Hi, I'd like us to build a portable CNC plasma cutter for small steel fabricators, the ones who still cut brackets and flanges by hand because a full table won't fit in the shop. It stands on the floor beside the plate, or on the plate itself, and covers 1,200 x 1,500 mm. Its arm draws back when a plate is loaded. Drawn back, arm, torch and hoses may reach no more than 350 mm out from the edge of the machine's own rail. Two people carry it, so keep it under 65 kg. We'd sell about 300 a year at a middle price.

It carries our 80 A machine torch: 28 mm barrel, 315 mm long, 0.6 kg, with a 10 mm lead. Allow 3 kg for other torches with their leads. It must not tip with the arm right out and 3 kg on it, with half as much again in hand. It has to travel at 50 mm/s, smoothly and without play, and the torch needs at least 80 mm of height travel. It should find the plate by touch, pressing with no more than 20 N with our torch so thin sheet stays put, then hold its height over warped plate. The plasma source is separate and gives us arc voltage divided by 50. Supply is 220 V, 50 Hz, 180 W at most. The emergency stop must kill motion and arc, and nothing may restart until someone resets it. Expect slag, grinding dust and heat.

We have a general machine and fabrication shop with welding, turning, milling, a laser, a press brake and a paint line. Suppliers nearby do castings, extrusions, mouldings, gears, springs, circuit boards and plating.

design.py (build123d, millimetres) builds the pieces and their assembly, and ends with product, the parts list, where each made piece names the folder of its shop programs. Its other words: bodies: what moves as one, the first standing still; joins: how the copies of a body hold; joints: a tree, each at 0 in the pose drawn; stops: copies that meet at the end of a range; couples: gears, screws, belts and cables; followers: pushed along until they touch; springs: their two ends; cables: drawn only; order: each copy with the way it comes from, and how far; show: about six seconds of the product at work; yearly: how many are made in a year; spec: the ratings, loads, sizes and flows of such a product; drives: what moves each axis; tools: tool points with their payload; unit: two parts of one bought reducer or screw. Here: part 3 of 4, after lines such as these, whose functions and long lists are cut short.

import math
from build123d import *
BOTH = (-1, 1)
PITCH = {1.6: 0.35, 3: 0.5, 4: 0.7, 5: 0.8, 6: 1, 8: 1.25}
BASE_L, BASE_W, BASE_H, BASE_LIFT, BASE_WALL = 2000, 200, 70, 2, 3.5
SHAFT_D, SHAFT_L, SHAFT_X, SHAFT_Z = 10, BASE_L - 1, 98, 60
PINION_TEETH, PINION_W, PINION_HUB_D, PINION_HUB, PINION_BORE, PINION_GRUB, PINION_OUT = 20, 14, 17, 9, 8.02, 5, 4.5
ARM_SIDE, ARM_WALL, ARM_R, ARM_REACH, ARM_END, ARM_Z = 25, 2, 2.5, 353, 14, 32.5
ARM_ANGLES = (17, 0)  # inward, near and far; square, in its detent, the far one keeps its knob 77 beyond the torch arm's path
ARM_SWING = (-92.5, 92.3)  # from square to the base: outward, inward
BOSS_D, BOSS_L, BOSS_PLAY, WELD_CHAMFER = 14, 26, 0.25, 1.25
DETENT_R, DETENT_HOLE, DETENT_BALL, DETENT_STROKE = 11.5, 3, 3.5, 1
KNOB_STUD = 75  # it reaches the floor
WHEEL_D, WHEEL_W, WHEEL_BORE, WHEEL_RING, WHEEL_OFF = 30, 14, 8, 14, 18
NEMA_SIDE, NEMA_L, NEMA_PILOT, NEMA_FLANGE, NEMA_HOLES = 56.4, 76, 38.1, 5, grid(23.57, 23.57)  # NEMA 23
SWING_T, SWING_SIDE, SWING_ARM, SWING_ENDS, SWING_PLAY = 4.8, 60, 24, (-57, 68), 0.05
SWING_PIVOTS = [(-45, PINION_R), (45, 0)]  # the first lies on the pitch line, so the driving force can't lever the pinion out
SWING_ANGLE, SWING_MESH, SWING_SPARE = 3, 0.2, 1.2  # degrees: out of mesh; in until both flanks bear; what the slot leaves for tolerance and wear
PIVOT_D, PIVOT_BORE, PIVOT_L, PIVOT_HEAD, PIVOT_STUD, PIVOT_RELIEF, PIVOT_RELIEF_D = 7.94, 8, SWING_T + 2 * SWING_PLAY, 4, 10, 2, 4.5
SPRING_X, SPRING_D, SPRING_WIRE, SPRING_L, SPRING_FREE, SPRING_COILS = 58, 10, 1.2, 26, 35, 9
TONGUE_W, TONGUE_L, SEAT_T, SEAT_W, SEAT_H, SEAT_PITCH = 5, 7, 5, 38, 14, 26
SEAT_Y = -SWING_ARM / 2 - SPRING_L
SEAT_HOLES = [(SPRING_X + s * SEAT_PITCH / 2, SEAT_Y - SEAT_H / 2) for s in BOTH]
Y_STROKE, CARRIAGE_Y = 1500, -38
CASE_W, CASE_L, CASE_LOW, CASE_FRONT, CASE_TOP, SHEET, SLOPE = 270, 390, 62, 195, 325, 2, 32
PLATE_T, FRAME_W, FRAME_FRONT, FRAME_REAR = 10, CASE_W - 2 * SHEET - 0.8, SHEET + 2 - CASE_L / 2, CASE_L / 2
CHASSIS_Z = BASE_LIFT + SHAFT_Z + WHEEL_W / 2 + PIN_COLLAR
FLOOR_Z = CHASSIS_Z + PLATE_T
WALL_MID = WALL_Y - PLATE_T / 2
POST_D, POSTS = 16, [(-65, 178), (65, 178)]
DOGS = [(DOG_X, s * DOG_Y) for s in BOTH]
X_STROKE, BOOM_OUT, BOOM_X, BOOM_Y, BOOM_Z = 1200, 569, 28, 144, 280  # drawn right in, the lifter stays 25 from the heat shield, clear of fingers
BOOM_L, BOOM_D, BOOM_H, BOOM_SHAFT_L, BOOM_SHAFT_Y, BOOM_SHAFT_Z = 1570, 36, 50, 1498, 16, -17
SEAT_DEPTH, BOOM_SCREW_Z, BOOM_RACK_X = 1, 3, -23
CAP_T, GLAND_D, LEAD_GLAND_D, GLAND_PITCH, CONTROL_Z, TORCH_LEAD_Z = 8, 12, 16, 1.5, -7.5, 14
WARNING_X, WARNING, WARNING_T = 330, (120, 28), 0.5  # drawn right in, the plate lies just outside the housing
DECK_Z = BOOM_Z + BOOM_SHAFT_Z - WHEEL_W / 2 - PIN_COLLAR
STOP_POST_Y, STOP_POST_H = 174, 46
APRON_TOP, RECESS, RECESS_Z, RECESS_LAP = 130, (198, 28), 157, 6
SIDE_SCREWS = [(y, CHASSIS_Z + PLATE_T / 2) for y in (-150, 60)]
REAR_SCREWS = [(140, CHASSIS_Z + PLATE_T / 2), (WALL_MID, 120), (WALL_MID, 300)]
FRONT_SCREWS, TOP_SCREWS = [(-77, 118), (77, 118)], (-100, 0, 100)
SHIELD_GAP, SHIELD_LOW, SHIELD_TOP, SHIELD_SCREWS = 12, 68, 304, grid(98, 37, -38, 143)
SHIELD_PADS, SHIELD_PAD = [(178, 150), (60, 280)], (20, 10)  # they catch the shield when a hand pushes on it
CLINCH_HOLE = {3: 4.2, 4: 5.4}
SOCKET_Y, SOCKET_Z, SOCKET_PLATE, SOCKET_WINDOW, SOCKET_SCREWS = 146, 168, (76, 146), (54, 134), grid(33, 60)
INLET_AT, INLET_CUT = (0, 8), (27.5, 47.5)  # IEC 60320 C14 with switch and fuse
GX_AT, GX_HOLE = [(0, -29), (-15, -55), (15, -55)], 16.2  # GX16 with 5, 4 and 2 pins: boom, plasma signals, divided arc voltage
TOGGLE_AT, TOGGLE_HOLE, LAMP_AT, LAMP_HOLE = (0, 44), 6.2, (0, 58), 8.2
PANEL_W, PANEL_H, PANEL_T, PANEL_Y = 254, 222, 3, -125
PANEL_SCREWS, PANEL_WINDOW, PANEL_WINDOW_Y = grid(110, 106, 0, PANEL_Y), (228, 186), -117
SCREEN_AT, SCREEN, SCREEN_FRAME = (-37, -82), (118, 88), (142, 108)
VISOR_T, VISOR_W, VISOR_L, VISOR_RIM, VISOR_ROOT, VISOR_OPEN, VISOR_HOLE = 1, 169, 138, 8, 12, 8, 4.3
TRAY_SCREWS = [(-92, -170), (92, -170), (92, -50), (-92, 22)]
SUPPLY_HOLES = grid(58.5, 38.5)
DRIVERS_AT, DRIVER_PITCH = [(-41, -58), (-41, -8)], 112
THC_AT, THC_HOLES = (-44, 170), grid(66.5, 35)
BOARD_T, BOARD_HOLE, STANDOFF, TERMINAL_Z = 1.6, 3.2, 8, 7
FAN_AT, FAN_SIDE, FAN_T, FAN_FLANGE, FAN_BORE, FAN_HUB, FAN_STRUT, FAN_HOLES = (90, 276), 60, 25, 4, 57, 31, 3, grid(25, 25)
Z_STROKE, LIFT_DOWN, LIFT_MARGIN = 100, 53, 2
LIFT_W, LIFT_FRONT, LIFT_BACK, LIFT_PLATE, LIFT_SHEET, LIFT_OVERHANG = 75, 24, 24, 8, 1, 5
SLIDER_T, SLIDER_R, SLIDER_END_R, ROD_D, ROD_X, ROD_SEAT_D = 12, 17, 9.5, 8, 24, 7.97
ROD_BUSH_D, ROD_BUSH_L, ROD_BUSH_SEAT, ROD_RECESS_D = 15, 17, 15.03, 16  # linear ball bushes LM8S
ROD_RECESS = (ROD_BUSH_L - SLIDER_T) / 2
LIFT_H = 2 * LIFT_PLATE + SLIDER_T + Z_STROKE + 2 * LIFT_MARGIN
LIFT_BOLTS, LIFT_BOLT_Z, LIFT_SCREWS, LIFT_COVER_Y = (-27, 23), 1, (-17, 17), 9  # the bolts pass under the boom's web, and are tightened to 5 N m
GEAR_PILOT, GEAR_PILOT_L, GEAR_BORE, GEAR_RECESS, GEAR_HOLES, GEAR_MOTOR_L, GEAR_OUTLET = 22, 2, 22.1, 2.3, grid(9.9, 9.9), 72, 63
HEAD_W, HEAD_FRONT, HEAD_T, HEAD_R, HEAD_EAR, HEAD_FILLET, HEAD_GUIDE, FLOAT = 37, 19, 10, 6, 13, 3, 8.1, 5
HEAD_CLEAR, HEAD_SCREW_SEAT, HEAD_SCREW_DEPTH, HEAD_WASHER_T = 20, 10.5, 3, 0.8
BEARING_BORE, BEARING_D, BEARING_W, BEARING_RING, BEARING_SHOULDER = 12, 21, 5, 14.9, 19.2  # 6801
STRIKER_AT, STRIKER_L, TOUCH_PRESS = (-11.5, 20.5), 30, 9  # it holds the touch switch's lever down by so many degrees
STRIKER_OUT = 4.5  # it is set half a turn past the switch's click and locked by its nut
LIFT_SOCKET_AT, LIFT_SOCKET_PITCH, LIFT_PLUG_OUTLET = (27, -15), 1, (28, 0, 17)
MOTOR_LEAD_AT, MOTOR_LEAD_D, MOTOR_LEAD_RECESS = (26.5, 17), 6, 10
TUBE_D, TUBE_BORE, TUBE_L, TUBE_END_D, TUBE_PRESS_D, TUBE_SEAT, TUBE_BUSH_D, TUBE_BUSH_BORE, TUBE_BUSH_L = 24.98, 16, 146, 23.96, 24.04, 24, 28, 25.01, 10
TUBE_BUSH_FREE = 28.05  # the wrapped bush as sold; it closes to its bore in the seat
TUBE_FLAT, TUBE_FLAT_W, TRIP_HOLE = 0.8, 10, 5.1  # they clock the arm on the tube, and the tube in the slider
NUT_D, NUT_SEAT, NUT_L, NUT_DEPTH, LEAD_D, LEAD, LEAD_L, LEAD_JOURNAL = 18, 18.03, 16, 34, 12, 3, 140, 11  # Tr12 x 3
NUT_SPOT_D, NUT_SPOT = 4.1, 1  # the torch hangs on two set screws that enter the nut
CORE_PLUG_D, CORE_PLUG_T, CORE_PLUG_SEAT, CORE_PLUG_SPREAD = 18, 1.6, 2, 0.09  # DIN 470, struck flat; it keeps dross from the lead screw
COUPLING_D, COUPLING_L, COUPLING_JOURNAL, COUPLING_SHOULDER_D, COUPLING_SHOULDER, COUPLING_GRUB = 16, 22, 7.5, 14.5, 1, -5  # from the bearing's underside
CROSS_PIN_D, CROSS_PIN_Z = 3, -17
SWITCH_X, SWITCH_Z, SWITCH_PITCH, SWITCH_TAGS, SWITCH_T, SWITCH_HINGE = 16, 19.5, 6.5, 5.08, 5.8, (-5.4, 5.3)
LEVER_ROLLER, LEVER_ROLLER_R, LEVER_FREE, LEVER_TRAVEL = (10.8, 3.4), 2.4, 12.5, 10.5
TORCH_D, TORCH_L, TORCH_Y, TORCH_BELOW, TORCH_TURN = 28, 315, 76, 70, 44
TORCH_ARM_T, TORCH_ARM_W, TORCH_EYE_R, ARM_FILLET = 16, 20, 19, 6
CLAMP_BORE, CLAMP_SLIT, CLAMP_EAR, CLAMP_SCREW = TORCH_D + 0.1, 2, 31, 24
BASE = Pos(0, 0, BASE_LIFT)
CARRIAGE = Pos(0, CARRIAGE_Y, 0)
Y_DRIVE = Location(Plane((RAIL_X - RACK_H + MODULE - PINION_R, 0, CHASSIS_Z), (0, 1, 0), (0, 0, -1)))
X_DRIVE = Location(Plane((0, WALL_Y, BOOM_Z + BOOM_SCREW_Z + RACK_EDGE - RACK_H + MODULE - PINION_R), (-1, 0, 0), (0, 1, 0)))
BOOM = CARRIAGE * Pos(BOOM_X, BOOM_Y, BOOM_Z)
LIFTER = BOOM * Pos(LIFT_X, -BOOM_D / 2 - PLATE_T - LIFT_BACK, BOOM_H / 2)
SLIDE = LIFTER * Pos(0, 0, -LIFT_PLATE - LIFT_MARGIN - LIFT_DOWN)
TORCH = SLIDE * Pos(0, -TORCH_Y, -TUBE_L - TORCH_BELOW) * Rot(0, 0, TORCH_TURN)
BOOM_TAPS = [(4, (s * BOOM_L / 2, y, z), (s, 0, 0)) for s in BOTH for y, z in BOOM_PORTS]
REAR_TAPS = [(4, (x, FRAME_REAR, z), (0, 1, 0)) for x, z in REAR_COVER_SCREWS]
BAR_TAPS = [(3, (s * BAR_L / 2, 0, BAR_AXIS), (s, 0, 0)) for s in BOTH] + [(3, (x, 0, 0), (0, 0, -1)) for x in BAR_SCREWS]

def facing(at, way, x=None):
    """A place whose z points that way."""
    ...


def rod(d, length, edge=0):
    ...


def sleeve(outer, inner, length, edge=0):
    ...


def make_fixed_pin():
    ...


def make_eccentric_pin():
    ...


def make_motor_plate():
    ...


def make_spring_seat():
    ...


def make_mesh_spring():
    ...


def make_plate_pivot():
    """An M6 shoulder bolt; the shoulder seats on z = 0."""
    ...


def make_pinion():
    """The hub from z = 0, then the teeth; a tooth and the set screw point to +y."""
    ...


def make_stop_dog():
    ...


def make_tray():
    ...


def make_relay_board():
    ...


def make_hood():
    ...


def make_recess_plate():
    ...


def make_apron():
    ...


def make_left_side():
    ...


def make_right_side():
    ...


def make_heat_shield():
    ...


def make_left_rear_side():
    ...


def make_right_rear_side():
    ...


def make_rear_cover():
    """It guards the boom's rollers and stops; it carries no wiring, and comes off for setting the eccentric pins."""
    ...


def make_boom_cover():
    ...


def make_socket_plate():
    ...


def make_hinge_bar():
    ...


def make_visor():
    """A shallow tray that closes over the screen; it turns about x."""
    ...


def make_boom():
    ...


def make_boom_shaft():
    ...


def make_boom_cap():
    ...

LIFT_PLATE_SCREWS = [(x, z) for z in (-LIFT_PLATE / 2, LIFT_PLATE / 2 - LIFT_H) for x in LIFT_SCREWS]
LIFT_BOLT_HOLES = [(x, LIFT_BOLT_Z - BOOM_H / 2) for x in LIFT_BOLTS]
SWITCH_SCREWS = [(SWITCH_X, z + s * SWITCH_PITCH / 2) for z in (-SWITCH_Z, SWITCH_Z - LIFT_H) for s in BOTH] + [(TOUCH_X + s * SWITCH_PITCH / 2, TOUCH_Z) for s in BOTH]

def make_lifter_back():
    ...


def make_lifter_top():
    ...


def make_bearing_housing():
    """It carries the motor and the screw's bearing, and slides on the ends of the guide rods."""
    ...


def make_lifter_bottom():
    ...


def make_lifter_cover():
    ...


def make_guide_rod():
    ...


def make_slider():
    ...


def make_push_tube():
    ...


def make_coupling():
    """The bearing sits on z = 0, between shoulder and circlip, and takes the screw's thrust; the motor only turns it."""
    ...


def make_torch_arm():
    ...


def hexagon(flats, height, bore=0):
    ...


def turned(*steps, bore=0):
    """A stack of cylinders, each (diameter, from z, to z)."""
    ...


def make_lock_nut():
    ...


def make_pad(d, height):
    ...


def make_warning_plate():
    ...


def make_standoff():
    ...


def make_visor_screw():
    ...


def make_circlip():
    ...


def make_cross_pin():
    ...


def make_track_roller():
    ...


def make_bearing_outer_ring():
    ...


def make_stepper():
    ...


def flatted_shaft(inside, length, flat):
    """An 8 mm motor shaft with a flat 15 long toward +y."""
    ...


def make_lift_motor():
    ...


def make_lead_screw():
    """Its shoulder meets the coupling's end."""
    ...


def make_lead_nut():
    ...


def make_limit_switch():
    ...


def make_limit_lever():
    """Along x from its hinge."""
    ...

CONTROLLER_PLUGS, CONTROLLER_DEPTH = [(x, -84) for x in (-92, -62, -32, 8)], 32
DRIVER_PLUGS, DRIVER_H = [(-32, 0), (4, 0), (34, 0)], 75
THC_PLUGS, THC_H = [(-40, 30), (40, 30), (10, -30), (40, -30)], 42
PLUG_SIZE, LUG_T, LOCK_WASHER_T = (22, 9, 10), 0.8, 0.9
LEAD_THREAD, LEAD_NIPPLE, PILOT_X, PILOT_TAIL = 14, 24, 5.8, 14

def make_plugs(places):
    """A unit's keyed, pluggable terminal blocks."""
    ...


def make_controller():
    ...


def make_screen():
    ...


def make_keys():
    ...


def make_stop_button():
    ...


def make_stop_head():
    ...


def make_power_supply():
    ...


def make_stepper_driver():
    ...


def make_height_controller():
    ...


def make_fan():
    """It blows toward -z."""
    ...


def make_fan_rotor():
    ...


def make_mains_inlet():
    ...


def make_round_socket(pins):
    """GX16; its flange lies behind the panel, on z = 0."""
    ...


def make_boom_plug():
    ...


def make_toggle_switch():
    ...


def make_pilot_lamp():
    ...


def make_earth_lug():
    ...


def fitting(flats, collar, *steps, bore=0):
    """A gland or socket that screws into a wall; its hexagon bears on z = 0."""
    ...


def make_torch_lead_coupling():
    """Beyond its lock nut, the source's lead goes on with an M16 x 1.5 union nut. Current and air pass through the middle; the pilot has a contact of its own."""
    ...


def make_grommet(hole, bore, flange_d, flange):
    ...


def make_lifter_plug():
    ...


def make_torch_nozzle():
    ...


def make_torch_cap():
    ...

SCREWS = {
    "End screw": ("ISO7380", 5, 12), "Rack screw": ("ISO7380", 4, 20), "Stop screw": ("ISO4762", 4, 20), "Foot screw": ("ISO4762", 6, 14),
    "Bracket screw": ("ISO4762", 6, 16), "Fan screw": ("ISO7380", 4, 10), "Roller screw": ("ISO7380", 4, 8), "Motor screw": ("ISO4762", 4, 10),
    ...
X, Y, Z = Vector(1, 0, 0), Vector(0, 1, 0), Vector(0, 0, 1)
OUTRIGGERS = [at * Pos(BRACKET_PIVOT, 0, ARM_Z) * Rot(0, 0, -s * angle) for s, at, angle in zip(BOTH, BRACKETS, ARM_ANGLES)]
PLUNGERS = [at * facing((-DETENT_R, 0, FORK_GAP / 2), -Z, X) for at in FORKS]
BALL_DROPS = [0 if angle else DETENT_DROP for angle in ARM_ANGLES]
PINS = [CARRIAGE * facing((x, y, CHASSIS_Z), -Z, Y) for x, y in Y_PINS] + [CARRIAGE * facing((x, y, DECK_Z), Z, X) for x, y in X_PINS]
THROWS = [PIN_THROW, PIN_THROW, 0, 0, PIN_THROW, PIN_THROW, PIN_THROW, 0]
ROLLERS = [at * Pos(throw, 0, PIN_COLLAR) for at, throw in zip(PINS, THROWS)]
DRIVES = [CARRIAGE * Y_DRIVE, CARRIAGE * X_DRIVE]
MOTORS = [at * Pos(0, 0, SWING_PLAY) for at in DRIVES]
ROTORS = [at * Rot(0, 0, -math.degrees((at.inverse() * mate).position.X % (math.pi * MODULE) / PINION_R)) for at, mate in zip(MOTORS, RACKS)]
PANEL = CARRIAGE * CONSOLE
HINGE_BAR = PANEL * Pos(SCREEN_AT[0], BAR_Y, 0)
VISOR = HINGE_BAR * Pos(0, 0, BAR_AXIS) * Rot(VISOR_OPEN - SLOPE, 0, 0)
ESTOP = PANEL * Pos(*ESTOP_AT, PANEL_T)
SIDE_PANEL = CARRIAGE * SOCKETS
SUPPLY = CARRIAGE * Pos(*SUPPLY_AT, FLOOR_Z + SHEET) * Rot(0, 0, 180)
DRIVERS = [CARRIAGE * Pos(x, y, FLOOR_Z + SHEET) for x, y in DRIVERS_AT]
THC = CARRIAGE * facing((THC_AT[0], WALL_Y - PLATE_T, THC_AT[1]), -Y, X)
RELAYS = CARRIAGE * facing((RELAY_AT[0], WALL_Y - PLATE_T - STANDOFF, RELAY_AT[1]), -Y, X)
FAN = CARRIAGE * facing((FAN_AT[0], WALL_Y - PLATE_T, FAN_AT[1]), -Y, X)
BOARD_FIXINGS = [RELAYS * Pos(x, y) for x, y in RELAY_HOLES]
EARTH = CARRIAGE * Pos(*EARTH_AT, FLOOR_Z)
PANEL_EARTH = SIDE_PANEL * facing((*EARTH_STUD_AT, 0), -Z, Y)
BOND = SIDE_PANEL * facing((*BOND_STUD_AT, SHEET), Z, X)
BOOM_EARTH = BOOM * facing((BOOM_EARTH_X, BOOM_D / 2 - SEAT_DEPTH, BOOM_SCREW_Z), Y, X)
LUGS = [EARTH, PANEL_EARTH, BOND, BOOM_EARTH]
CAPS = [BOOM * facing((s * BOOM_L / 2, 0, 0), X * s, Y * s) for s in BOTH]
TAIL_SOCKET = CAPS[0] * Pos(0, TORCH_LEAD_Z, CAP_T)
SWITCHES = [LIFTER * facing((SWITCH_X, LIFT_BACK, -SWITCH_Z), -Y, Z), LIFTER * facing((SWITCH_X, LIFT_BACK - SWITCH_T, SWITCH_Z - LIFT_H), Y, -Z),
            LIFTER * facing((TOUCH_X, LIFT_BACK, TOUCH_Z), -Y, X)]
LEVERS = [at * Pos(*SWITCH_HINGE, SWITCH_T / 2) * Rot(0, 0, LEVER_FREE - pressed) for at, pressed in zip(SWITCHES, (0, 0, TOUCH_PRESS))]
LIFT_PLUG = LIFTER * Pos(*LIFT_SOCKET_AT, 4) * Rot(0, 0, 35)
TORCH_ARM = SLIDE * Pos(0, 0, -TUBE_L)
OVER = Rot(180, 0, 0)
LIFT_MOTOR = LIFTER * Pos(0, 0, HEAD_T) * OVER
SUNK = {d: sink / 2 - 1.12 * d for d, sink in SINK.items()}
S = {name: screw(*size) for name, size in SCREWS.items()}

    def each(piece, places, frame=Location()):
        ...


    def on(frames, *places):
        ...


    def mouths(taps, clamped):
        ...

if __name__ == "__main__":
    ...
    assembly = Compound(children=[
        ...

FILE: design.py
        *each(make_stop_dog(), [facing((x, y, CHASSIS_Z), -Z, Y) for x, y in DOGS], CARRIAGE),  # Stop dog
        *each(S["Dog screw"], [Pos(x, y, FLOOR_Z - SUNK[6]) for x, y in DOGS], CARRIAGE),  # Dog screw
        *each(S["Post screw"], [facing((x, y, z), way) for z, way, places in ((CHASSIS_Z, -Z, POSTS), (DECK_Z, Z, POSTS), (DECK_Z - PLATE_T, -Z, [(0, STOP_POST_Y)])) for x, y in places], CARRIAGE),  # Post screw
        *each(make_fixed_pin(), [at for at, throw in zip(PINS, THROWS) if not throw]),  # Fixed pin
        *each(make_eccentric_pin(), [at for at, throw in zip(PINS, THROWS) if throw]),  # Eccentric pin
        *each(sleeve(16, 8.4, 1.6), on(PINS, OVER * Pos(0, 0, PLATE_T))),  # Pin washer
        *each(make_lock_nut(), on(PINS, OVER * Pos(0, 0, PLATE_T + 1.6))),  # Pin nut
        *each(sleeve(WHEEL_RING, WHEEL_BORE, WHEEL_W), ROLLERS),  # Roller inner ring
        *each(make_track_roller(), ROLLERS),  # Track roller
        *each(sleeve(12, 4.3, 1), on(ROLLERS, Pos(0, 0, WHEEL_W))),  # Roller washer
        *each(S["Roller screw"], on(ROLLERS, Pos(0, 0, WHEEL_W + 1))),  # Roller screw
        *each(make_motor_plate(), MOTORS),  # Motor plate
        *each(make_stepper(), MOTORS),  # Stepper motor
        *each(flatted_shaft(NEMA_L - 6.1, 21, 3.5), ROTORS),  # Stepper shaft
        *each(make_pinion(), on(ROTORS, Pos(0, 0, PINION_OUT))),  # Pinion
        *each(S["Pinion set screw"], on(ROTORS, facing((0, PINION_HUB_D / 2, PINION_OUT + PINION_GRUB), Y))),  # Pinion set screw
        *each(S["Motor screw"], on(MOTORS, *[facing((x, y, -NEMA_FLANGE), -Z) for x, y in NEMA_HOLES])),  # Motor screw
        *each(make_plate_pivot(), on(DRIVES, *[Pos(*at) for at in SWING_PIVOTS])),  # Plate pivot
        *each(make_spring_seat(), on(DRIVES, Pos(SPRING_X, SEAT_Y))),  # Spring seat
        *each(make_mesh_spring(), on(MOTORS, facing((SPRING_X, SEAT_Y, SWING_T / 2), Y))),  # Mesh spring
        *each(S["Seat screw"], on(DRIVES, *[facing((x, y, -PLATE_T), -Z) for x, y in SEAT_HOLES])),  # Seat screw

        CARRIAGE * make_tray(),  # Tray-1
        *each(S["Tray screw"], [Pos(x, y, FLOOR_Z + SHEET) for x, y in TRAY_SCREWS], CARRIAGE),  # Tray screw
        SUPPLY * make_power_supply(),  # Power supply-1
        *each(S["Supply screw"], [facing((x, y, -SHEET), -Z) for x, y in SUPPLY_HOLES], SUPPLY),  # Supply screw
        *each(make_stepper_driver(), DRIVERS),  # Stepper driver
        *each(make_plugs(DRIVER_PLUGS), on(DRIVERS, Pos(0, 0, DRIVER_H))),  # Driver plugs
        *each(S["Driver screw"], on(DRIVERS, *[Pos(s * DRIVER_PITCH / 2, 0, 4) for s in BOTH])),  # Driver screw
        THC * make_height_controller(),  # Height controller-1
        THC * Pos(0, 0, THC_H) * make_plugs(THC_PLUGS),  # Height controller plugs-1
        *each(S["Height controller screw"], [Pos(x, y, 2) for x, y in THC_HOLES], THC),  # Height controller screw
        RELAYS * make_relay_board(),  # Relay board-1
        FAN * make_fan(),  # Fan-1
        FAN * make_fan_rotor(),  # Fan rotor-1
        *each(S["Fan screw"], [Pos(x, y, FAN_FLANGE) for x, y in FAN_HOLES], FAN),  # Fan screw
        *each(make_standoff(), on(BOARD_FIXINGS, Pos(0, 0, -STANDOFF))),  # Standoff
        *each(S["Board screw"], on(BOARD_FIXINGS, Pos(0, 0, BOARD_T))),  # Board screw
        *each(make_earth_lug(), LUGS),  # Earth lug
        *each(rod(4, 10), on([PANEL_EARTH, BOND], Pos(0, 0, -SHEET))),  # Earth stud
        *each(sleeve(7.6, 4.1, LOCK_WASHER_T), on(LUGS, Pos(0, 0, LUG_T))),  # Earth washer
        *each(hexagon(7, 3.2, 4), on([PANEL_EARTH, BOND], Pos(0, 0, LUG_T + LOCK_WASHER_T))),  # Earth nut
        *each(S["Earth screw"], on([EARTH, BOOM_EARTH], Pos(0, 0, LUG_T + LOCK_WASHER_T))),  # Earth screw

        CARRIAGE * make_hood(),  # Hood-1
        CARRIAGE * facing((0, SHEET - CASE_L / 2, RECESS_Z), Y, X) * make_recess_plate(),  # Recess plate-1
        CARRIAGE * facing((0, SHEET - CASE_L / 2, 0), -Y, X) * make_apron(),  # Apron-1
        CARRIAGE * facing((-CASE_W / 2, 0, 0), X, Y) * make_left_side(),  # Left side-1
        CARRIAGE * facing((CASE_W / 2 - SHEET, 0, 0), X, Y) * make_right_side(),  # Right side-1
        CARRIAGE * facing((-CASE_W / 2, 0, 0), X, Y) * make_left_rear_side(),  # Left rear side-1
        CARRIAGE * facing((CASE_W / 2 - SHEET, 0, 0), X, Y) * make_right_rear_side(),  # Right rear side-1
        CARRIAGE * facing((0, FRAME_REAR, 0), Y, -X) * make_rear_cover(),  # Rear cover-1
        CARRIAGE * make_boom_cover(),  # Boom cover-1
        *each(S["Housing screw"], [facing((s * CASE_W / 2, y, z), X * s) for s in BOTH for y, z in SIDE_SCREWS + REAR_SCREWS] + [Pos(x, WALL_MID, CASE_TOP) for x in TOP_SCREWS] + mouths(REAR_TAPS, SHEET), CARRIAGE),  # Housing screw
        *each(S["Front screw"], [facing((x, -CASE_L / 2, z), -Y) for x, z in FRONT_SCREWS], CARRIAGE),  # Front screw
        *each(turned((CLINCH_HOLE[4], -0.9, 0), (7.9, 0, 2), bore=4), [facing((x, 2 * SHEET - CASE_L / 2, z), Y) for x, z in FRONT_SCREWS] + [facing((CASE_W / 2 - SHEET, y, z), -X) for y, z in SHIELD_SCREWS], CARRIAGE),  # Clinch nut
        *each(turned((CLINCH_HOLE[3], -0.9, 0), (6.3, 0, 1.5), bore=3), [at * facing((x, y, -SHEET), -Z) for at, holes in ((PANEL, PANEL_SCREWS), (SIDE_PANEL, SOCKET_SCREWS)) for x, y in holes]),  # Panel clinch nut
        CARRIAGE * facing((CASE_W / 2 + SHIELD_GAP, 0, 0), X, Y) * make_heat_shield(),  # Heat shield-1
        *each(sleeve(10, 4.3, SHIELD_GAP), [facing((CASE_W / 2, y, z), X) for y, z in SHIELD_SCREWS], CARRIAGE),  # Shield spacer
        *each(make_pad(*SHIELD_PAD), [facing((CASE_W / 2, y, z), -X) for y, z in SHIELD_PADS], CARRIAGE),  # Shield pad
        *each(S["Shield screw"], [facing((CASE_W / 2 + SHIELD_GAP + SHEET, y, z), X) for y, z in SHIELD_SCREWS], CARRIAGE),  # Shield screw
        PANEL * make_controller(),  # Controller-1
        PANEL * Pos(*SCREEN_AT, PANEL_T - 4) * make_screen(),  # Screen-1
        PANEL * Pos(0, 0, PANEL_T) * make_keys(),  # Keys-1
        PANEL * Pos(0, 0, -CONTROLLER_DEPTH - PLUG_SIZE[2]) * make_plugs(CONTROLLER_PLUGS),  # Controller plugs-1
        *each(S["Panel screw"], [Pos(x, y, PANEL_T) for x, y in PANEL_SCREWS], PANEL),  # Panel screw
        ESTOP * make_stop_button(),  # Stop button-1
        ESTOP * make_stop_head(),  # Stop button head-1
        ESTOP * OVER * Pos(0, 0, PANEL_T) * sleeve(20, 16, 4),  # Stop button ring-1
        HINGE_BAR * make_hinge_bar(),  # Hinge bar-1
        *each(S["Hinge bar screw"], mouths(BAR_TAPS[2:], SHEET), HINGE_BAR),  # Hinge bar screw
        *each(make_visor_screw(), mouths(BAR_TAPS[:2], 0), HINGE_BAR),  # Visor screw
        VISOR * make_visor(),  # Visor-1
        SIDE_PANEL * make_socket_plate(),  # Socket plate-1
        *each(S["Socket plate screw"], [Pos(x, y, SHEET) for x, y in SOCKET_SCREWS], SIDE_PANEL),  # Socket plate screw
        SIDE_PANEL * Pos(*INLET_AT, SHEET) * make_mains_inlet(),  # Mains inlet-1
        SIDE_PANEL * Pos(*GX_AT[0]) * make_round_socket(5),  # Five pin socket-1
        SIDE_PANEL * Pos(*GX_AT[1]) * make_round_socket(4),  # Four pin socket-1
        SIDE_PANEL * Pos(*GX_AT[2]) * make_round_socket(2),  # Two pin socket-1
        *each(hexagon(18, 2, 16), [Pos(*at, SHEET) for at in GX_AT], SIDE_PANEL),  # Socket nut
        SIDE_PANEL * Pos(*GX_AT[0], 1) * make_boom_plug(),  # Boom plug-1
        SIDE_PANEL * Pos(*TOGGLE_AT, SHEET) * make_toggle_switch(),  # Release switch-1
        SIDE_PANEL * Pos(*TOGGLE_AT, SHEET) * hexagon(8, 1.6, 6),  # Release switch nut-1
        SIDE_PANEL * Pos(*LAMP_AT, SHEET) * make_pilot_lamp(),  # Pilot lamp-1
        SIDE_PANEL * Pos(*LAMP_AT) * OVER * hexagon(10, 2, 8),  # Pilot lamp nut-1

        BOOM * make_boom(),  # Boom-1
        *each(make_boom_shaft(), [facing((0.5 - BOOM_L / 2, s * BOOM_SHAFT_Y, BOOM_SHAFT_Z), X) for s in BOTH], BOOM),  # Boom shaft
        BOOM * Pos(WARNING_X, 0, BOOM_H / 2) * make_warning_plate(),  # Warning plate-1
        *each(make_boom_cap(), CAPS),  # Boom cap
        *each(S["Cap screw"], mouths(BOOM_TAPS, CAP_T), BOOM),  # Cap screw
        *each(fitting(15, 3.5, (GLAND_D, -8, 22), (16.8, 5.5, 18), bore=7), [CAPS[0] * Pos(0, CONTROL_Z) * OVER, CAPS[1] * Pos(0, CONTROL_Z, CAP_T)]),  # Gland
        CAPS[1] * Pos(0, TORCH_LEAD_Z, CAP_T) * fitting(19, 3.5, (LEAD_GLAND_D, -8, 25), (21.3, 5.5, 21), bore=10),  # Torch lead gland-1
        TAIL_SOCKET * make_torch_lead_coupling(),  # Torch lead coupling-1
        TAIL_SOCKET * hexagon(19, 2.8, LEAD_GLAND_D),  # Torch lead nut-1
        *each(S["Lifter bolt"], [facing((x, LIFT_BACK + PLATE_T + BOOM_D - SEAT_DEPTH, z), Y) for x, z in LIFT_BOLT_HOLES], LIFTER),  # Lifter bolt
        LIFTER * make_lifter_back(),  # Lifter back-1
        LIFTER * make_lifter_top(),  # Lifter top-1
        LIFTER * Pos(0, 0, LIFT_PLATE - LIFT_H) * make_lifter_bottom(),  # Lifter bottom-1
        *each(S["Lifter plate screw"], [facing((x, LIFT_BACK + PLATE_T - SUNK[3], z), Y) for x, z in LIFT_PLATE_SCREWS], LIFTER),  # Lifter plate screw
        LIFTER * make_lifter_cover(),  # Lifter cover-1
        *each(S["Lifter cover screw"], [facing((s * LIFT_W / 2, LIFT_COVER_Y, z), X * s) for s in BOTH for z in (-LIFT_PLATE / 2, LIFT_PLATE / 2 - LIFT_H)], LIFTER),  # Lifter cover screw
        *each(make_guide_rod(), [Pos(s * ROD_X, 0, -LIFT_H) for s in BOTH], LIFTER),  # Guide rod
        *each(sleeve(10, 5.3, 1), [Pos(s * ROD_X, 0, HEAD_T + FLOAT) for s in BOTH], LIFTER),  # Rod washer
        *each(S["Rod screw"], [Pos(s * ROD_X, 0, HEAD_T + FLOAT + 1) for s in BOTH], LIFTER),  # Rod screw
        LIFTER * Pos(0, 0, LIFT_PLATE - LIFT_H - TUBE_BUSH_L) * sleeve(TUBE_BUSH_FREE, TUBE_BUSH_BORE, TUBE_BUSH_L),  # Tube bush-1
        LIFTER * make_bearing_housing(),  # Bearing housing-1
        LIFTER * make_bearing_outer_ring(),  # Screw bearing-1
        LIFTER * sleeve(BEARING_RING, BEARING_BORE, BEARING_W),  # Screw bearing inner ring-1
        LIFTER * Pos(*STRIKER_AT, HEAD_T + STRIKER_OUT) * S["Striker screw"],  # Striker screw-1
        LIFTER * Pos(*STRIKER_AT, HEAD_T) * hexagon(5.5, 2.4, 3),  # Striker nut-1
        LIFT_MOTOR * make_lift_motor(),  # Lift motor-1
        LIFT_MOTOR * flatted_shaft(13.9, 20, 3),  # Lift motor shaft-1
        *each(sleeve(9, 3.2, HEAD_WASHER_T), [Pos(x, y, -HEAD_WASHER_T) for x, y in GEAR_HOLES], LIFTER),  # Bearing washer
        *each(S["Lift motor screw"], [facing((x, y, -HEAD_WASHER_T), -Z) for x, y in GEAR_HOLES], LIFTER),  # Lift motor screw
        LIFTER * make_coupling(),  # Coupling-1
        LIFTER * Pos(0, 0, BEARING_W) * make_circlip(),  # Circlip-1
        LIFTER * facing((0, -COUPLING_D / 2, COUPLING_GRUB), -Y) * S["Coupling set screw"],  # Coupling set screw-1
        LIFTER * facing((0, -COUPLING_D / 2, CROSS_PIN_Z), -Y, Z) * make_cross_pin(),  # Cross pin-1
        LIFTER * Pos(0, 0, -COUPLING_L) * make_lead_screw(),  # Lead screw-1
        *each(make_limit_switch(), SWITCHES[:2]),  # Limit switch
        *each(make_limit_lever(), LEVERS[:2]),  # Limit lever
        SWITCHES[2] * make_limit_switch(),  # Touch switch-1
        LEVERS[2] * make_limit_lever(),  # Touch lever-1
        *each(S["Switch screw"], [facing((x, LIFT_BACK - SWITCH_T, z), -Y) for x, z in SWITCH_SCREWS], LIFTER),  # Switch screw
        LIFTER * Pos(*LIFT_SOCKET_AT) * fitting(14, 3, (GLAND_D, -6, 12)),  # Lifter socket-1
        LIFT_PLUG * make_lifter_plug(),  # Lifter plug-1
        LIFTER * Pos(*MOTOR_LEAD_AT) * make_grommet(MOTOR_LEAD_D, 4, 9, 1.5),  # Lead grommet-1

        SLIDE * make_slider(),  # Slider-1
        *each(sleeve(ROD_BUSH_D, ROD_D + 0.01, ROD_BUSH_L, 0.3), [Pos(s * ROD_X, 0, -SLIDER_T - ROD_RECESS) for s in BOTH], SLIDE),  # Rod bush
        SLIDE * make_push_tube(),  # Push tube-1
        TORCH_ARM * Pos(0, 0, CORE_PLUG_SEAT - CORE_PLUG_T) * rod(CORE_PLUG_D + CORE_PLUG_SPREAD, CORE_PLUG_T),  # Core plug-1
        SLIDE * facing((0, SLIDER_R, -SLIDER_T / 2), Y) * S["Trip screw"],  # Trip screw-1
        SLIDE * Pos(0, 0, -NUT_DEPTH) * make_lead_nut(),  # Lead nut-1
        *each(S["Nut set screw"], [facing((0, s * (NUT_D / 2 - NUT_SPOT + SCREWS["Nut set screw"][2]), NUT_L / 2 - NUT_DEPTH), Y * s) for s in BOTH], SLIDE),  # Nut set screw
        TORCH_ARM * make_torch_arm(),  # Torch arm-1

        *each(S["Arm set screw"], [facing((0, 0, TORCH_ARM_T / 2), way) * Pos(0, 0, TUBE_END_D / 2 - flat + SCREWS["Arm set screw"][2]) for way, flat in ((Y, TUBE_FLAT), (X, 0))], TORCH_ARM),  # Arm set screw
        TORCH_ARM * facing((TORCH_ARM_W / 2, -TORCH_Y - CLAMP_SCREW, TORCH_ARM_T / 2), X) * S["Clamp screw"],  # Clamp screw-1
        TORCH * turned((TORCH_D, 28, TORCH_L - 32)),  # Torch-1
        TORCH * make_torch_nozzle(),  # Torch nozzle-1
        TORCH * make_torch_cap(),  # Torch cap-1
    ])


# ---------------------------------------------------------------- product

def n(name, first=1, last=None):
    """Copies of a piece, by number."""
    return [f"{name}-{k}" for k in range(first, (last or first) + 1)]


def one(*names):
    return [f"{name}-1" for name in names]


def point(frame, *at):
    return [round(v, 3) for v in (frame * Pos(*at or (0, 0, 0))).position]


def way(frame, direction=Z):
    return [round(v, 5) for v in (frame * Pos(Vector(direction).normalized())).position - frame.position]


def put(copies, come=None, travel=40):
    return {"put": copies} if come is None else {"put": copies, "from": list(come), "travel": travel}


def group(name, *steps):
    return {"group": name, "steps": list(steps)}


def thread(male, d, pitch, start, end):
    return {"male": male, "d": d, "pitch": pitch, "from": list(start), "to": list(end)}


def axial(male, d, pitch, start, end, places=((0, 0),)):
    return [thread(male, d, pitch, (x, y, start), (x, y, end)) for x, y in places]


def bought(name, material, finish, grams, threads=None):
    return {"bought": name, "material": material, "finish": finish, "grams": grams, **({"threads": threads} if threads else {})}


EXTRUSION, PLATE, MILD, SHEET_STEEL, BAR_STEEL, SHAFTING = "aluminium 6063-T6", "aluminium 6061-T6", "mild steel S235", "steel DC01", "free-cutting steel 11SMnPb30", "hardened shaft steel"
BLACK, YELLOW = "#26242a paint", "#f0cf1e paint"
MADE = [
    (EXTRUSION, "aluminium", ["Base beam", "Boom", "Outrigger bracket"]),
    (EXTRUSION, BLACK, ["Foot"]),
    (PLATE, "aluminium", ["Chassis", "Bulkhead", "Deck", "Deck post", "Lifter back", "Lifter top", "Lifter bottom", "Slider"]),
    (PLATE, "black anodised", ["Boom cap", "Hinge bar", "Torch arm", "Bearing housing"]),
    ("aluminium 5052-H32", "aluminium", ["Lifter cover"]),
    (SHAFTING, "ground steel", ["Base shaft", "Boom shaft", "Guide rod"]),
    ("steel C45", "blackened steel", ["Pinion", "Push tube"]),
    ("steel C45", "steel", ["Base rack", "Boom rack"]),
    (MILD, YELLOW, ["End plate", "Outrigger tube", "Outrigger cap", "Pivot sleeve", "Threaded boss"]),
    (MILD, "zinc steel", ["Travel stop", "Stop post", "Stop dog", "Motor plate", "Spring seat"]),
    (BAR_STEEL, "zinc steel", ["Fixed pin", "Eccentric pin", "Plate pivot", "Coupling"]),
    (SHEET_STEEL, BLACK, ["Hood", "Left side", "Right side", "Recess plate", "Apron", "Left rear side", "Right rear side", "Rear cover", "Socket plate", "Visor"]),
    (MILD, BLACK, ["Boom cover", "Heat shield"]),
    ("galvanised steel DX51D", "zinc steel", ["Tray"]),
    ("spring steel", "steel", ["Mesh spring"]),
    ("FR4", "green plastic", ["Relay board"]),
]
BLACK_SCREWS = ("Rack screw", "Foot screw", "Bracket screw", "Housing screw", "Socket plate screw", "Cap screw")
KNOB = "star knob 40, M8x75 stud, DIN 6336"
ROLLER = "track roller bearing SG25, 8 x 30 x 14, grooved for a 10 mm shaft, sealed"
STEPPER = "hybrid stepper motor 57BYG76, NEMA 23 flange, D shaft 8, 2.8 A, 1.9 N m"
DRIVER = "two-phase stepper driver, 20 to 50 V, 4.2 A, 6400 pulses a turn"
HEIGHT = "arc voltage height controller 24 V, 3 A PWM output, touch switch input, 145 x 90 x 42"
CNC = "CNC cutting controller 24 V 10 W with 5.7 inch screen, keypad and USB port"
BUTTON = "emergency stop button 16 mm, low 30 mm head, twist release, 1 NC"
TOGGLE = "toggle switch M6, off-on-(on), 3 A"
LAMP = "pilot lamp 8 mm, LED 24 V 0.3 W"
GEAR_MOTOR = "planetary gear motor 36 mm, 24 V 20 W, 6:1, 500 rpm, 0.3 N m"
LEAD_SET = "lead screw Tr12x3, 140 long, with round bronze nut, both machined to order"
LIMIT = "subminiature microswitch with lever, roller, 13 x 6, 3 A, with bypass diode"
TOUCH = "subminiature microswitch with lever, roller, 13 x 6, 3 A"
PLASMA = "plasma machine torch 80 A, air cooled, 28 mm barrel, with pilot arc"
PLUNGER = "ball plunger M6 x 14, slot, steel, 7 to 14 N"
AXIAL_FAN = "axial fan 60 x 60 x 25, 24 V, 38 m3/h"

PIECES = {
    **{name: {"folder": name.lower().replace(" ", "_"), "material": material, "finish": finish} for material, finish, names in MADE for name in names},
    **{name: {"bought": f"{standard} M{d}x{length}", "finish": "blackened steel" if name in BLACK_SCREWS else "zinc steel"} for name, (standard, d, length) in SCREWS.items()},
    "Pivot nut": {"bought": "ISO7040 M8"}, "Striker nut": {"bought": "ISO4032 M3"}, "Pin nut": {"bought": "ISO7040 M8"}, "Pin washer": {"bought": "ISO7089 M8"}, "Dowel": {"bought": "ISO2338 5x16"},
    "Friction washer": {"bought": "DIN137 M10"}, "Pivot washer": {"bought": "ISO7089 M8"}, "Rod washer": {"bought": "ISO7089 M5"},
    "Screw bearing": {"bought": "BEARING 6801"}, "Screw bearing inner ring": {"bought": "BEARING 6801"}, "Earth stud": {"bought": "STUD M4x10"}, "Earth nut": {"bought": "ISO4032 M4"},
    "Clinch nut": {"bought": "CLINCH M4"}, "Panel clinch nut": {"bought": "CLINCH M3"}, "Stop pad": {"bought": "FOOT 10x3"}, "Shield pad": {"bought": "FOOT 20x10"},
    "Gland": {"bought": "GLAND M12", "finish": "black plastic"}, "Torch lead gland": {"bought": "GLAND M16", "finish": "black plastic"},
    "Earth washer": bought("spring lock washer M4, DIN 127 B, 4.1 x 7.6 x 0.9", "spring steel", "zinc steel", 0.2),
    "Channel slot nut": bought("T-slot nut for profile, slot 5, M4, steel", "mild steel", "zinc steel", 2.4, axial(False, 4, 0.7, 0.8, -3.7)),
    "Side slot nut": bought("T-slot nut for profile, slot 6, M6, steel", "mild steel", "zinc steel", 6.1, axial(False, 6, 1, 0.9, -5)),
    "Roller washer": bought("large washer M4, ISO 7093", "mild steel", "zinc steel", 0.8),
    "Bearing washer": bought("large or penny washer ISO7093 M3, 9 x 0.8, zinc steel", "mild steel", "zinc steel", 0.35),
    "Circlip": bought("shaft circlip DIN 471 12 x 1, groove 11.5 x 1.1", "spring steel", "blackened steel", 0.5),
    "Cross pin": bought("slotted spring pin ISO 8752 3 x 16, heavy duty, 6.32 kN", "spring steel", "blackened steel", 0.53),
    "Pivot bolt": bought("shoulder screw 10 x 40, M8, ISO 7379, 12.9", "alloy steel 12.9", "blackened steel", 38.9, axial(True, 8, 1.25, -2.8, -13)),
    "Ball plunger": bought(PLUNGER, "mild steel", "blackened steel", 2.4, axial(True, 6, 1, -14, 0)),
    "Plunger ball": bought(PLUNGER, "hardened steel", "ground steel", 0.18),
    "Fan": bought(AXIAL_FAN, "pbt, glass-filled", "black plastic", 37.7),
    "Fan rotor": bought(AXIAL_FAN, "pbt, glass-filled, on a steel ring magnet", "dark grey plastic", 26),
    "Shield spacer": bought("aluminium spacer 10 x 4.3 x 12", "aluminium", "aluminium", 2.1),
    "Standoff": bought("hexagon standoff M3 x 8, male-female", "brass", "brass", 1.4, axial(True, 3, 0.5, 0, -6) + axial(False, 3, 0.5, STANDOFF, STANDOFF - 6)),
    "Visor screw": bought("shoulder screw 4 x 2, M3", "alloy steel", "blackened steel", 1.2, axial(True, 3, 0.5, 0, -5)),
    "Star knob": bought(KNOB, "pa6, glass-filled", "black plastic", 17),
    "Knob stud": bought(KNOB, "zinc steel", "zinc steel", 33, axial(True, 8, 1.25, 0, -KNOB_STUD)),
    "Track roller": bought(ROLLER, "bearing steel", "ground steel", 44),
    "Roller inner ring": bought(ROLLER, "bearing steel", "ground steel", 11),
    "Stepper motor": bought(STEPPER, "laminated steel", "black paint", 1015),
    "Stepper shaft": bought(STEPPER, "stainless steel 303", "ground steel", 35),
    "Power supply": bought("enclosed power supply 24 V 150 W, 6.5 A, 159 x 97 x 30", "aluminium", "aluminium", 480, axial(False, 3, 0.5, 0, 4, SUPPLY_HOLES)),
    "Stepper driver": bought(DRIVER, "aluminium", "black paint", 260),
    "Driver plugs": bought(DRIVER, "pa6", "green plastic", 20),
    "Height controller": bought(HEIGHT, "steel", "grey paint", 480),
    "Height controller plugs": bought(HEIGHT, "pa6", "green plastic", 25),
    "Controller": bought(CNC, "aluminium", "#93a7c0 paint", 1400),
    "Screen": bought(CNC, "glass", "#dcd8e6 plastic", 80),
    "Keys": bought(CNC, "polyester", "dark grey plastic", 6),
    "Controller plugs": bought(CNC, "pa6", "green plastic", 25),
    "Stop button": bought(BUTTON, "pa6", "black plastic", 10, axial(True, 16, 1, -0.5, -9.5)),
    "Stop button head": bought(BUTTON, "pa6", "red plastic", 6),
    "Stop button ring": bought("fixing ring M16x1 for a panel button", "pa6", "grey plastic", 1.5, axial(False, 16, 1, 0, 4)),
    "Earth lug": bought("ring terminal M4, for 1.5 to 2.5 mm2", "copper", "tin", 1),
    "Mains inlet": bought("IEC appliance inlet with switch and fuse, C14, 10 A, snap-in, 2 mm", "pa6", "black plastic", 30),
    "Five pin socket": bought("GX aviation connector, 16 mm panel socket, 5 pins, 125 V, 5 A", "zinc alloy", "nickel", 12, axial(True, 16, 1, 0, 11.5)),
    "Four pin socket": bought("GX aviation connector, 16 mm panel socket, 4 pins, 125 V, 5 A", "zinc alloy", "nickel", 12, axial(True, 16, 1, 0, 11.5)),
    "Two pin socket": bought("GX aviation connector, 16 mm panel socket, 2 pins, 125 V, 7 A", "zinc alloy", "nickel", 12, axial(True, 16, 1, 0, 11.5)),
    "Socket nut": bought("panel nut M16x1", "brass", "nickel", 1.4, axial(False, 16, 1, 0, 2)),
    "Boom plug": bought("GX aviation plug GX16-5, 5 contacts, 7 mm cable, 200 V, 5 A", "zinc alloy", "nickel", 24, axial(False, 16, 1, 3.5, 10.5)),
    "Release switch": bought(TOGGLE, "steel", "nickel", 5, axial(True, 6, 0.75, -SHEET, 5)),
    "Release switch nut": bought("panel nut M6x0.75", "brass", "nickel", 0.4, axial(False, 6, 0.75, 0, 1.6)),
    "Pilot lamp": bought(LAMP, "pc", "red plastic", 3, axial(True, 8, 0.75, 0, -18)),
    "Pilot lamp nut": bought("panel nut M8x0.75", "brass", "nickel", 0.6, axial(False, 8, 0.75, 0, 2)),
    "Torch lead coupling": bought("insulated two-pole panel socket for a plasma torch lead, M16x1.5: 80 A with air, 20 A pilot contact, 500 V", "brass", "black plastic", 26,
                                  axial(True, LEAD_GLAND_D, GLAND_PITCH, LEAD_THREAD, -CAP_T)),
    "Torch lead nut": bought("panel nut M16x1.5", "brass", "nickel", 3, axial(False, LEAD_GLAND_D, GLAND_PITCH, 0, 2.8)),
    "Core plug": bought("sealing disc 18, DIN 470", "mild steel", "zinc steel", 3.2),
    "Warning plate": bought("printed aluminium warning plate, self-adhesive, 120 x 28 x 0.5", "aluminium", YELLOW, 4.5),
    "Tube bush": bought("wrapped bush 25 x 28 x 10, PTFE lined", "bronze", "bronze", 7),
    "Rod bush": bought("linear ball bush 8 x 15 x 17, short, 176 N", "bearing steel", "ground steel", 11),
    "Lift motor": bought(GEAR_MOTOR, "zinc steel", "zinc steel", 320, axial(False, 3, 0.5, 0, -7, GEAR_HOLES)),
    "Lift motor shaft": bought(GEAR_MOTOR, "steel C45", "steel", 13),
    "Lead screw": bought(LEAD_SET, "steel C45", "steel", 96),
    "Lead nut": bought(LEAD_SET, "bronze", "bronze", 22),
    "Limit switch": bought(LIMIT, "pbt", "black plastic", 0.8),
    "Limit lever": bought(LIMIT, "stainless steel 301", "stainless steel", 0.2),
    "Touch switch": bought(TOUCH, "pbt", "black plastic", 0.8),
    "Touch lever": bought(TOUCH, "stainless steel 301", "stainless steel", 0.2),
    "Lifter socket": bought("M12 panel socket, 4 pins, A-coded, 4 A", "brass", "nickel", 12, axial(True, GLAND_D, LIFT_SOCKET_PITCH, 0, -6) + axial(True, GLAND_D, LIFT_SOCKET_PITCH, 3, 12)),
    "Lifter plug": bought("M12 cable plug, 4 contacts, A-coded, 4 A", "tpu", "black plastic", 12, axial(False, GLAND_D, LIFT_SOCKET_PITCH, 0, 8)),
    "Lead grommet": {**bought("rubber grommet for a 6 mm hole, 6 x 4, 1.5 mm panel", "rubber", "black rubber", 0.23), "flexible": True},
    "Bulkhead grommet": {**bought("rubber grommet for a 20 mm hole, 20 x 15, 1.5 mm panel", "rubber", "black rubber", 1.9), "flexible": True},
    "Torch": bought(PLASMA, "phenolic", "black plastic", 480),
    "Torch nozzle": bought(PLASMA, "copper", "brass", 60),
    "Torch cap": bought(PLASMA, "pa6", "grey plastic", 40),
}
for beam in ("Base beam", "Boom"):
    PIECES[beam]["set"] = True
PIECES["Plate pivot"]["threads"] = axial(True, 6, 1, -PIVOT_RELIEF, -PIVOT_STUD)
for plate, drive in (("Chassis", Y_DRIVE), ("Bulkhead", X_DRIVE)):
    PIECES[plate]["threads"] = [thread(False, 6, 1, point(drive, *at, 0), point(drive, *at, -PLATE_T)) for at in SWING_PIVOTS]

AXES = ((1, "Y"), (2, "X"))
ENDS = ((1, "near"), (2, "far"))
LIMITS = ((1, "upper"), (2, "lower"))
Y_RANGE = [s * Y_STROKE / 2 - CARRIAGE_Y for s in BOTH]
X_RANGE = [-BOOM_OUT, X_STROKE - BOOM_OUT]
VISOR_SHUT = 180.4 + SLOPE - VISOR_OPEN

BODIES = {
    "base": one("Base beam"),
    **{f"{end} outrigger": n("Outrigger tube", k) + n("Pivot sleeve", k) + n("Threaded boss", k) + n("Outrigger cap", k) for k, end in ENDS},
    **{f"{end} levelling screw": n("Star knob", k) + n("Knob stud", k) for k, end in ENDS},
    **{f"{end} detent": n("Plunger ball", k) for k, end in ENDS},
    "carriage": [
        *one("Chassis", "Bulkhead", "Deck", "Stop post", "Tray", "Power supply", "Height controller", "Height controller plugs", "Relay board", "Fan", "Earth screw",
             "Hood", "Recess plate", "Apron", "Left side", "Right side", "Left rear side", "Right rear side", "Rear cover", "Boom cover", "Heat shield",
             "Controller", "Screen", "Keys", "Controller plugs", "Stop button", "Stop button ring", "Hinge bar", "Socket plate", "Mains inlet",
             "Five pin socket", "Four pin socket", "Two pin socket", "Boom plug", "Release switch", "Release switch nut", "Pilot lamp", "Pilot lamp nut"),
        *[copy for count, names in (
            (2, ["Deck post", "Spring seat", "Mesh spring", "Stepper driver", "Driver plugs", "Front screw", "Hinge bar screw", "Visor screw", "Earth stud", "Earth nut",
                 "Stop dog", "Dog screw", "Shield pad", "Bulkhead grommet"]),
            (3, ["Socket nut", "Fixed pin", "Earth lug", "Earth washer"]), (5, ["Post screw", "Eccentric pin"]), (6, ["Clinch nut"]), (17, ["Housing screw"]),
            (4, ["Dowel", "Plate pivot", "Seat screw", "Tray screw", "Supply screw", "Driver screw", "Height controller screw", "Standoff", "Board screw", "Fan screw",
                 "Shield spacer", "Shield screw", "Panel screw", "Socket plate screw"]),
            (8, ["Frame screw", "Pin washer", "Pin nut", "Roller inner ring", "Roller washer", "Roller screw", "Panel clinch nut"]),
        ) for name in names for copy in n(name, 1, count)]],
    **{f"roller {k}": n("Track roller", k) for k in range(1, 9)},
    **{f"{axis} motor": n("Motor plate", k) + n("Stepper motor", k) + n("Motor screw", 4 * k - 3, 4 * k) for k, axis in AXES},
    **{f"{axis} pinion": n("Stepper shaft", k) + n("Pinion", k) + n("Pinion set screw", k) for k, axis in AXES},
    "fan": one("Fan rotor"),
    "visor": one("Visor"),
    "stop button": one("Stop button head"),
    "boom": [*one("Boom", "Warning plate", "Torch lead coupling", "Torch lead nut", "Torch lead gland", "Lifter back", "Lifter top", "Lifter bottom", "Lifter cover", "Tube bush", "Touch switch", "Lifter socket", "Lifter plug", "Lead grommet"),
             *n("Boom shaft", 1, 2), *one("Boom rack"), *n("Rack screw", 16, 25), *n("Travel stop", 3, 4), *n("Stop pad", 3, 4), *n("Stop screw", 3, 4), *n("Boom cap", 1, 2),
             *n("Cap screw", 1, 6), *n("Gland", 1, 2), *n("Lifter bolt", 1, 2), *n("Lifter plate screw", 1, 4), *n("Lifter cover screw", 1, 4), *n("Guide rod", 1, 2),
             *n("Rod washer", 1, 2), *n("Rod screw", 1, 2), *n("Limit switch", 1, 2), *n("Switch screw", 1, 6), "Earth lug-4", "Earth washer-4", "Earth screw-2"],
    "floating head": one("Bearing housing", "Screw bearing", "Lift motor", "Striker screw", "Striker nut") + n("Lift motor screw", 1, 4) + n("Bearing washer", 1, 4),
    "lead screw": one("Lift motor shaft", "Coupling", "Screw bearing inner ring", "Circlip", "Coupling set screw", "Cross pin", "Lead screw"),
    "touch lever": one("Touch lever"),
    **{f"{end} limit": n("Limit lever", k) for k, end in LIMITS},
    "torch slide": [*one("Slider", "Push tube", "Core plug", "Trip screw", "Lead nut", "Torch arm", "Clamp screw", "Torch", "Torch nozzle", "Torch cap"),
                    *n("Rod bush", 1, 2), *n("Nut set screw", 1, 2), *n("Arm set screw", 1, 2)],
}


def joint(name, kind, parent, frame, axis=Z, moves=None, **more):
    return {"name": name, "type": kind, "on": parent, "moves": moves or name, "at": point(frame), "axis": way(frame, axis), **more}


JOINTS = [
    joint("Y", "slide", "base", CARRIAGE * BASE * Pos(0, 0, SHAFT_Z), Y, "carriage", range=Y_RANGE),
    joint("X", "slide", "carriage", BOOM * Pos(-BOOM_X, 0, BOOM_SHAFT_Z), X, "boom", range=X_RANGE),
    joint("float", "slide", "boom", LIFTER, Z, "floating head", range=[0, FLOAT], holds_by="load"),
    joint("Z", "slide", "floating head", SLIDE, Z, "torch slide", range=[LIFT_DOWN - Z_STROKE, LIFT_DOWN]),
    joint("lead screw", "hinge", "floating head", LIFTER),
    *[joint(f"{axis} motor", "hinge", "carriage", MOTORS[k - 1] * Pos(*SWING_PIVOTS[0], SWING_T / 2), -Z, range=[-SWING_MESH, SWING_ANGLE]) for k, axis in AXES],
    *[joint(f"{axis} pinion", "hinge", f"{axis} motor", MOTORS[k - 1]) for k, axis in AXES],
    *[joint(f"roller {k}", "hinge", "carriage", at * Pos(0, 0, WHEEL_W / 2)) for k, at in enumerate(ROLLERS, 1)],
    *[joint(f"{end} limit", "hinge", "boom", LEVERS[k - 1], -Z, range=[0, LEVER_TRAVEL]) for k, end in LIMITS],
    joint("touch lever", "hinge", "boom", LEVERS[2], -Z, range=[-TOUCH_PRESS, LEVER_TRAVEL - TOUCH_PRESS]),
    joint("fan", "hinge", "carriage", FAN),
    *[joint(f"{end} outrigger", "hinge", "base", OUTRIGGERS[k - 1], Z * -BOTH[k - 1], range=[a - ARM_ANGLES[k - 1] for a in ARM_SWING],
            holds_by=n("Friction washer", k) + n("Pivot sleeve", k)) for k, end in ENDS],
    *[joint(f"{end} detent", "slide", "base", PLUNGERS[k - 1], -Z, range=[BALL_DROPS[k - 1] - DETENT_STROKE, BALL_DROPS[k - 1]]) for k, end in ENDS],
    *[joint(f"{end} levelling screw", "screw", f"{end} outrigger", OUTRIGGERS[k - 1] * Pos(ARM_REACH, 0), pitch=PITCH[8],
            range=[0, 360 * (ARM_Z + BOSS_L / 2 + 2) / PITCH[8]], comes_out=True) for k, end in ENDS],  # where the floor is lower it also screws 29 further down
    joint("visor", "hinge", "carriage", VISOR, X, range=[0, VISOR_SHUT], holds_by="hand"),
    joint("stop button", "slide", "carriage", ESTOP, -Z, range=[0, 4]),
]


def rollers(first, pins, out):
    """The four pins and rollers of one axis."""
    last = first + 3
    return [put(pins, out), put(n("Pin washer", first, last), -out), put(n("Pin nut", first, last), -out),
            *[put(n("Roller inner ring", k) + n("Track roller", k), out) for k in range(first, last + 1)],
            put(n("Roller washer", first, last), out), put(n("Roller screw", first, last), out)]


def swing(k):
    """The motor plate is hung on its pivots and sprung."""
    out, toward = Vector(way(DRIVES[k - 1])), Vector(way(DRIVES[k - 1], Y))
    return [put(n("Motor plate", k), out), put(n("Plate pivot", 2 * k - 1, 2 * k), out),
            group(f"spring {k}", put(n("Spring seat", k)), put(n("Mesh spring", k), toward)),
            {"put": [f"@spring {k}"], "path": [list(toward * -(TONGUE_L + 1)), list(out * 30)]}, put(n("Seat screw", 2 * k - 1, 2 * k), -out)]


def motor(k):
    """With the rack in place, the motor's pinion passes through the plate and slides into mesh."""
    out = Vector(way(DRIVES[k - 1]))
    return [group(f"motor {k}", put(n("Stepper motor", k) + n("Stepper shaft", k)), put(n("Pinion", k), out), put(n("Pinion set screw", k), way(ROTORS[k - 1], Y))),
            put([f"@motor {k}"], -out, 120), put(n("Motor screw", 4 * k - 3, 4 * k), -out, 90)]


def stop(k, side, out):
    return [group(f"stop {k}", put(n("Travel stop", k)), put(n("Stop pad", k), side)), put([f"@stop {k}"], out), put(n("Stop screw", k), out)]


FACE = Vector(way(PANEL))
# Hood and outriggers are welded and coated beforehand, and each cable goes in before the cover or cap over it
# The eccentric pins are set and locked with carriage and boom on their shafts, before the rear cover goes on
ORDER = [
    put(one("Base beam")), put(n("Base shaft", 1), -X), put(n("Base shaft", 2), X), put(n("Channel slot nut", 1, 17), -Y, BASE_L), put(n("Side slot nut", 1, 8), -Y, BASE_L + 10),
    put(one("Base rack"), Z), put(n("Rack screw", 1, 15), Z),
    put(n("Foot", 1, 3), -X), put(n("Foot screw", 1, 3), -X, 60), put(n("Foot", 4), X), put(n("Foot screw", 4), X, 60),
    group("carriage",
          put(one("Chassis")), put(n("Dowel", 1, 2), Z), *rollers(1, n("Fixed pin", 1, 2) + n("Eccentric pin", 1, 2), -Z), *swing(1), put(n("Stop dog", 1, 2), -Z), put(n("Dog screw", 1, 2), Z),
          put(n("Deck post", 1, 2), Z), put(n("Post screw", 1, 2), -Z), put(one("Earth lug"), Z), put(one("Earth washer"), Z), put(one("Earth screw"), Z),
          group("electrics", put(one("Tray")), put(n("Clinch nut", 1, 2), Y), put(one("Power supply"), Z), put(n("Supply screw", 1, 4), -Z)),
          put(["@electrics"], Z, 150), put(n("Tray screw", 1, 4), Z, 100),
          *[put(n("Stepper driver", k) + n("Driver plugs", k), Z) for k in (1, 2)], put(n("Driver screw", 1, 4), Z, 90),
          group("boom support", put(one("Bulkhead")), put(n("Dowel", 3, 4) + n("Bulkhead grommet", 1, 2), Y), *swing(2),
                group("deck", put(one("Deck")), *rollers(5, n("Fixed pin", 3) + n("Eccentric pin", 3, 5), Z), put(one("Stop post"), Z), put(n("Post screw", 5), -Z)),
                put(["@deck"], Y), put(n("Frame screw", 5, 8), -Y), put(one("Fan", "Fan rotor"), -Y),
                *[{"put": n("Fan screw", k), "path": [[0, -11, 0], [x, 0, z]]} for k, (x, z) in enumerate(FAN_HOLES, 1)],
                put(one("Height controller", "Height controller plugs"), -Y, 80), put(n("Height controller screw", 1, 4), -Y, 60),
                put(n("Standoff", 1, 4), -Y), put(one("Relay board"), -Y), put(n("Board screw", 1, 4), -Y)),
          put(["@boom support"], Z, 160), put(n("Frame screw", 1, 4), -Z), put(n("Post screw", 3, 4), Z),
          group("left rear side", put(one("Left rear side")), put(n("Panel clinch nut", 5, 8), X)),
          put(["@left rear side"], -X), put(n("Housing screw", 3, 5), -X), put(one("Right rear side"), X), put(n("Housing screw", 8, 10), X),
          group("sockets", put(one("Socket plate")), put(n("Earth stud", 1), -X), put(n("Earth stud", 2), X), put(n("Earth lug", 2), X), put(n("Earth washer", 2), X), put(n("Earth nut", 1), X),
                put(one("Five pin socket", "Four pin socket", "Two pin socket", "Release switch"), X),
                put(n("Socket nut", 1, 3) + one("Release switch nut"), -X), put(one("Pilot lamp"), -X), put(one("Pilot lamp nut"), X), put(one("Mains inlet"), -X)),
          put(["@sockets"], -X), put(n("Socket plate screw", 1, 4), -X)),
    put(["@carriage"], -Y, 1200), *motor(1), *stop(1, Y, Z), *stop(2, -Y, Z),
    put(n("End plate", 1), -Y), put(n("End screw", 1, 5), -Y), put(n("End plate", 2), Y), put(n("End screw", 6, 10), Y),
    put(n("Outrigger bracket", 1, 2), X), put(n("Bracket screw", 1, 4), X, 60),
    *[step for k, end in ENDS for step in (
        group(f"{end} arm", put(n("Outrigger tube", k)), put(n("Pivot sleeve", k) + n("Threaded boss", k), Z), put(n("Outrigger cap", k), way(OUTRIGGERS[k - 1], X))),
        put([f"@{end} arm"], X, 60), put(n("Star knob", k) + n("Knob stud", k), Z, 70))],
    put(n("Friction washer", 1, 2), X), put(n("Pivot bolt", 1, 2), -Z, 70), put(n("Pivot washer", 1, 2), Z), put(n("Pivot nut", 1, 2), Z),
    *[put(n("Ball plunger", k) + n("Plunger ball", k), Z) for k, _ in ENDS],
    group("boom", put(one("Boom")), put(n("Boom shaft", 1), -Y), put(n("Boom shaft", 2), Y), put(one("Boom rack"), -Y), put(n("Rack screw", 16, 25), -Y), put(one("Warning plate"), Z)),
    put(["@boom"], X, 950), *motor(2), *stop(3, X, Y), *stop(4, -X, Y), put(one("Rear cover"), Y), put(n("Housing screw", 14, 17), Y),
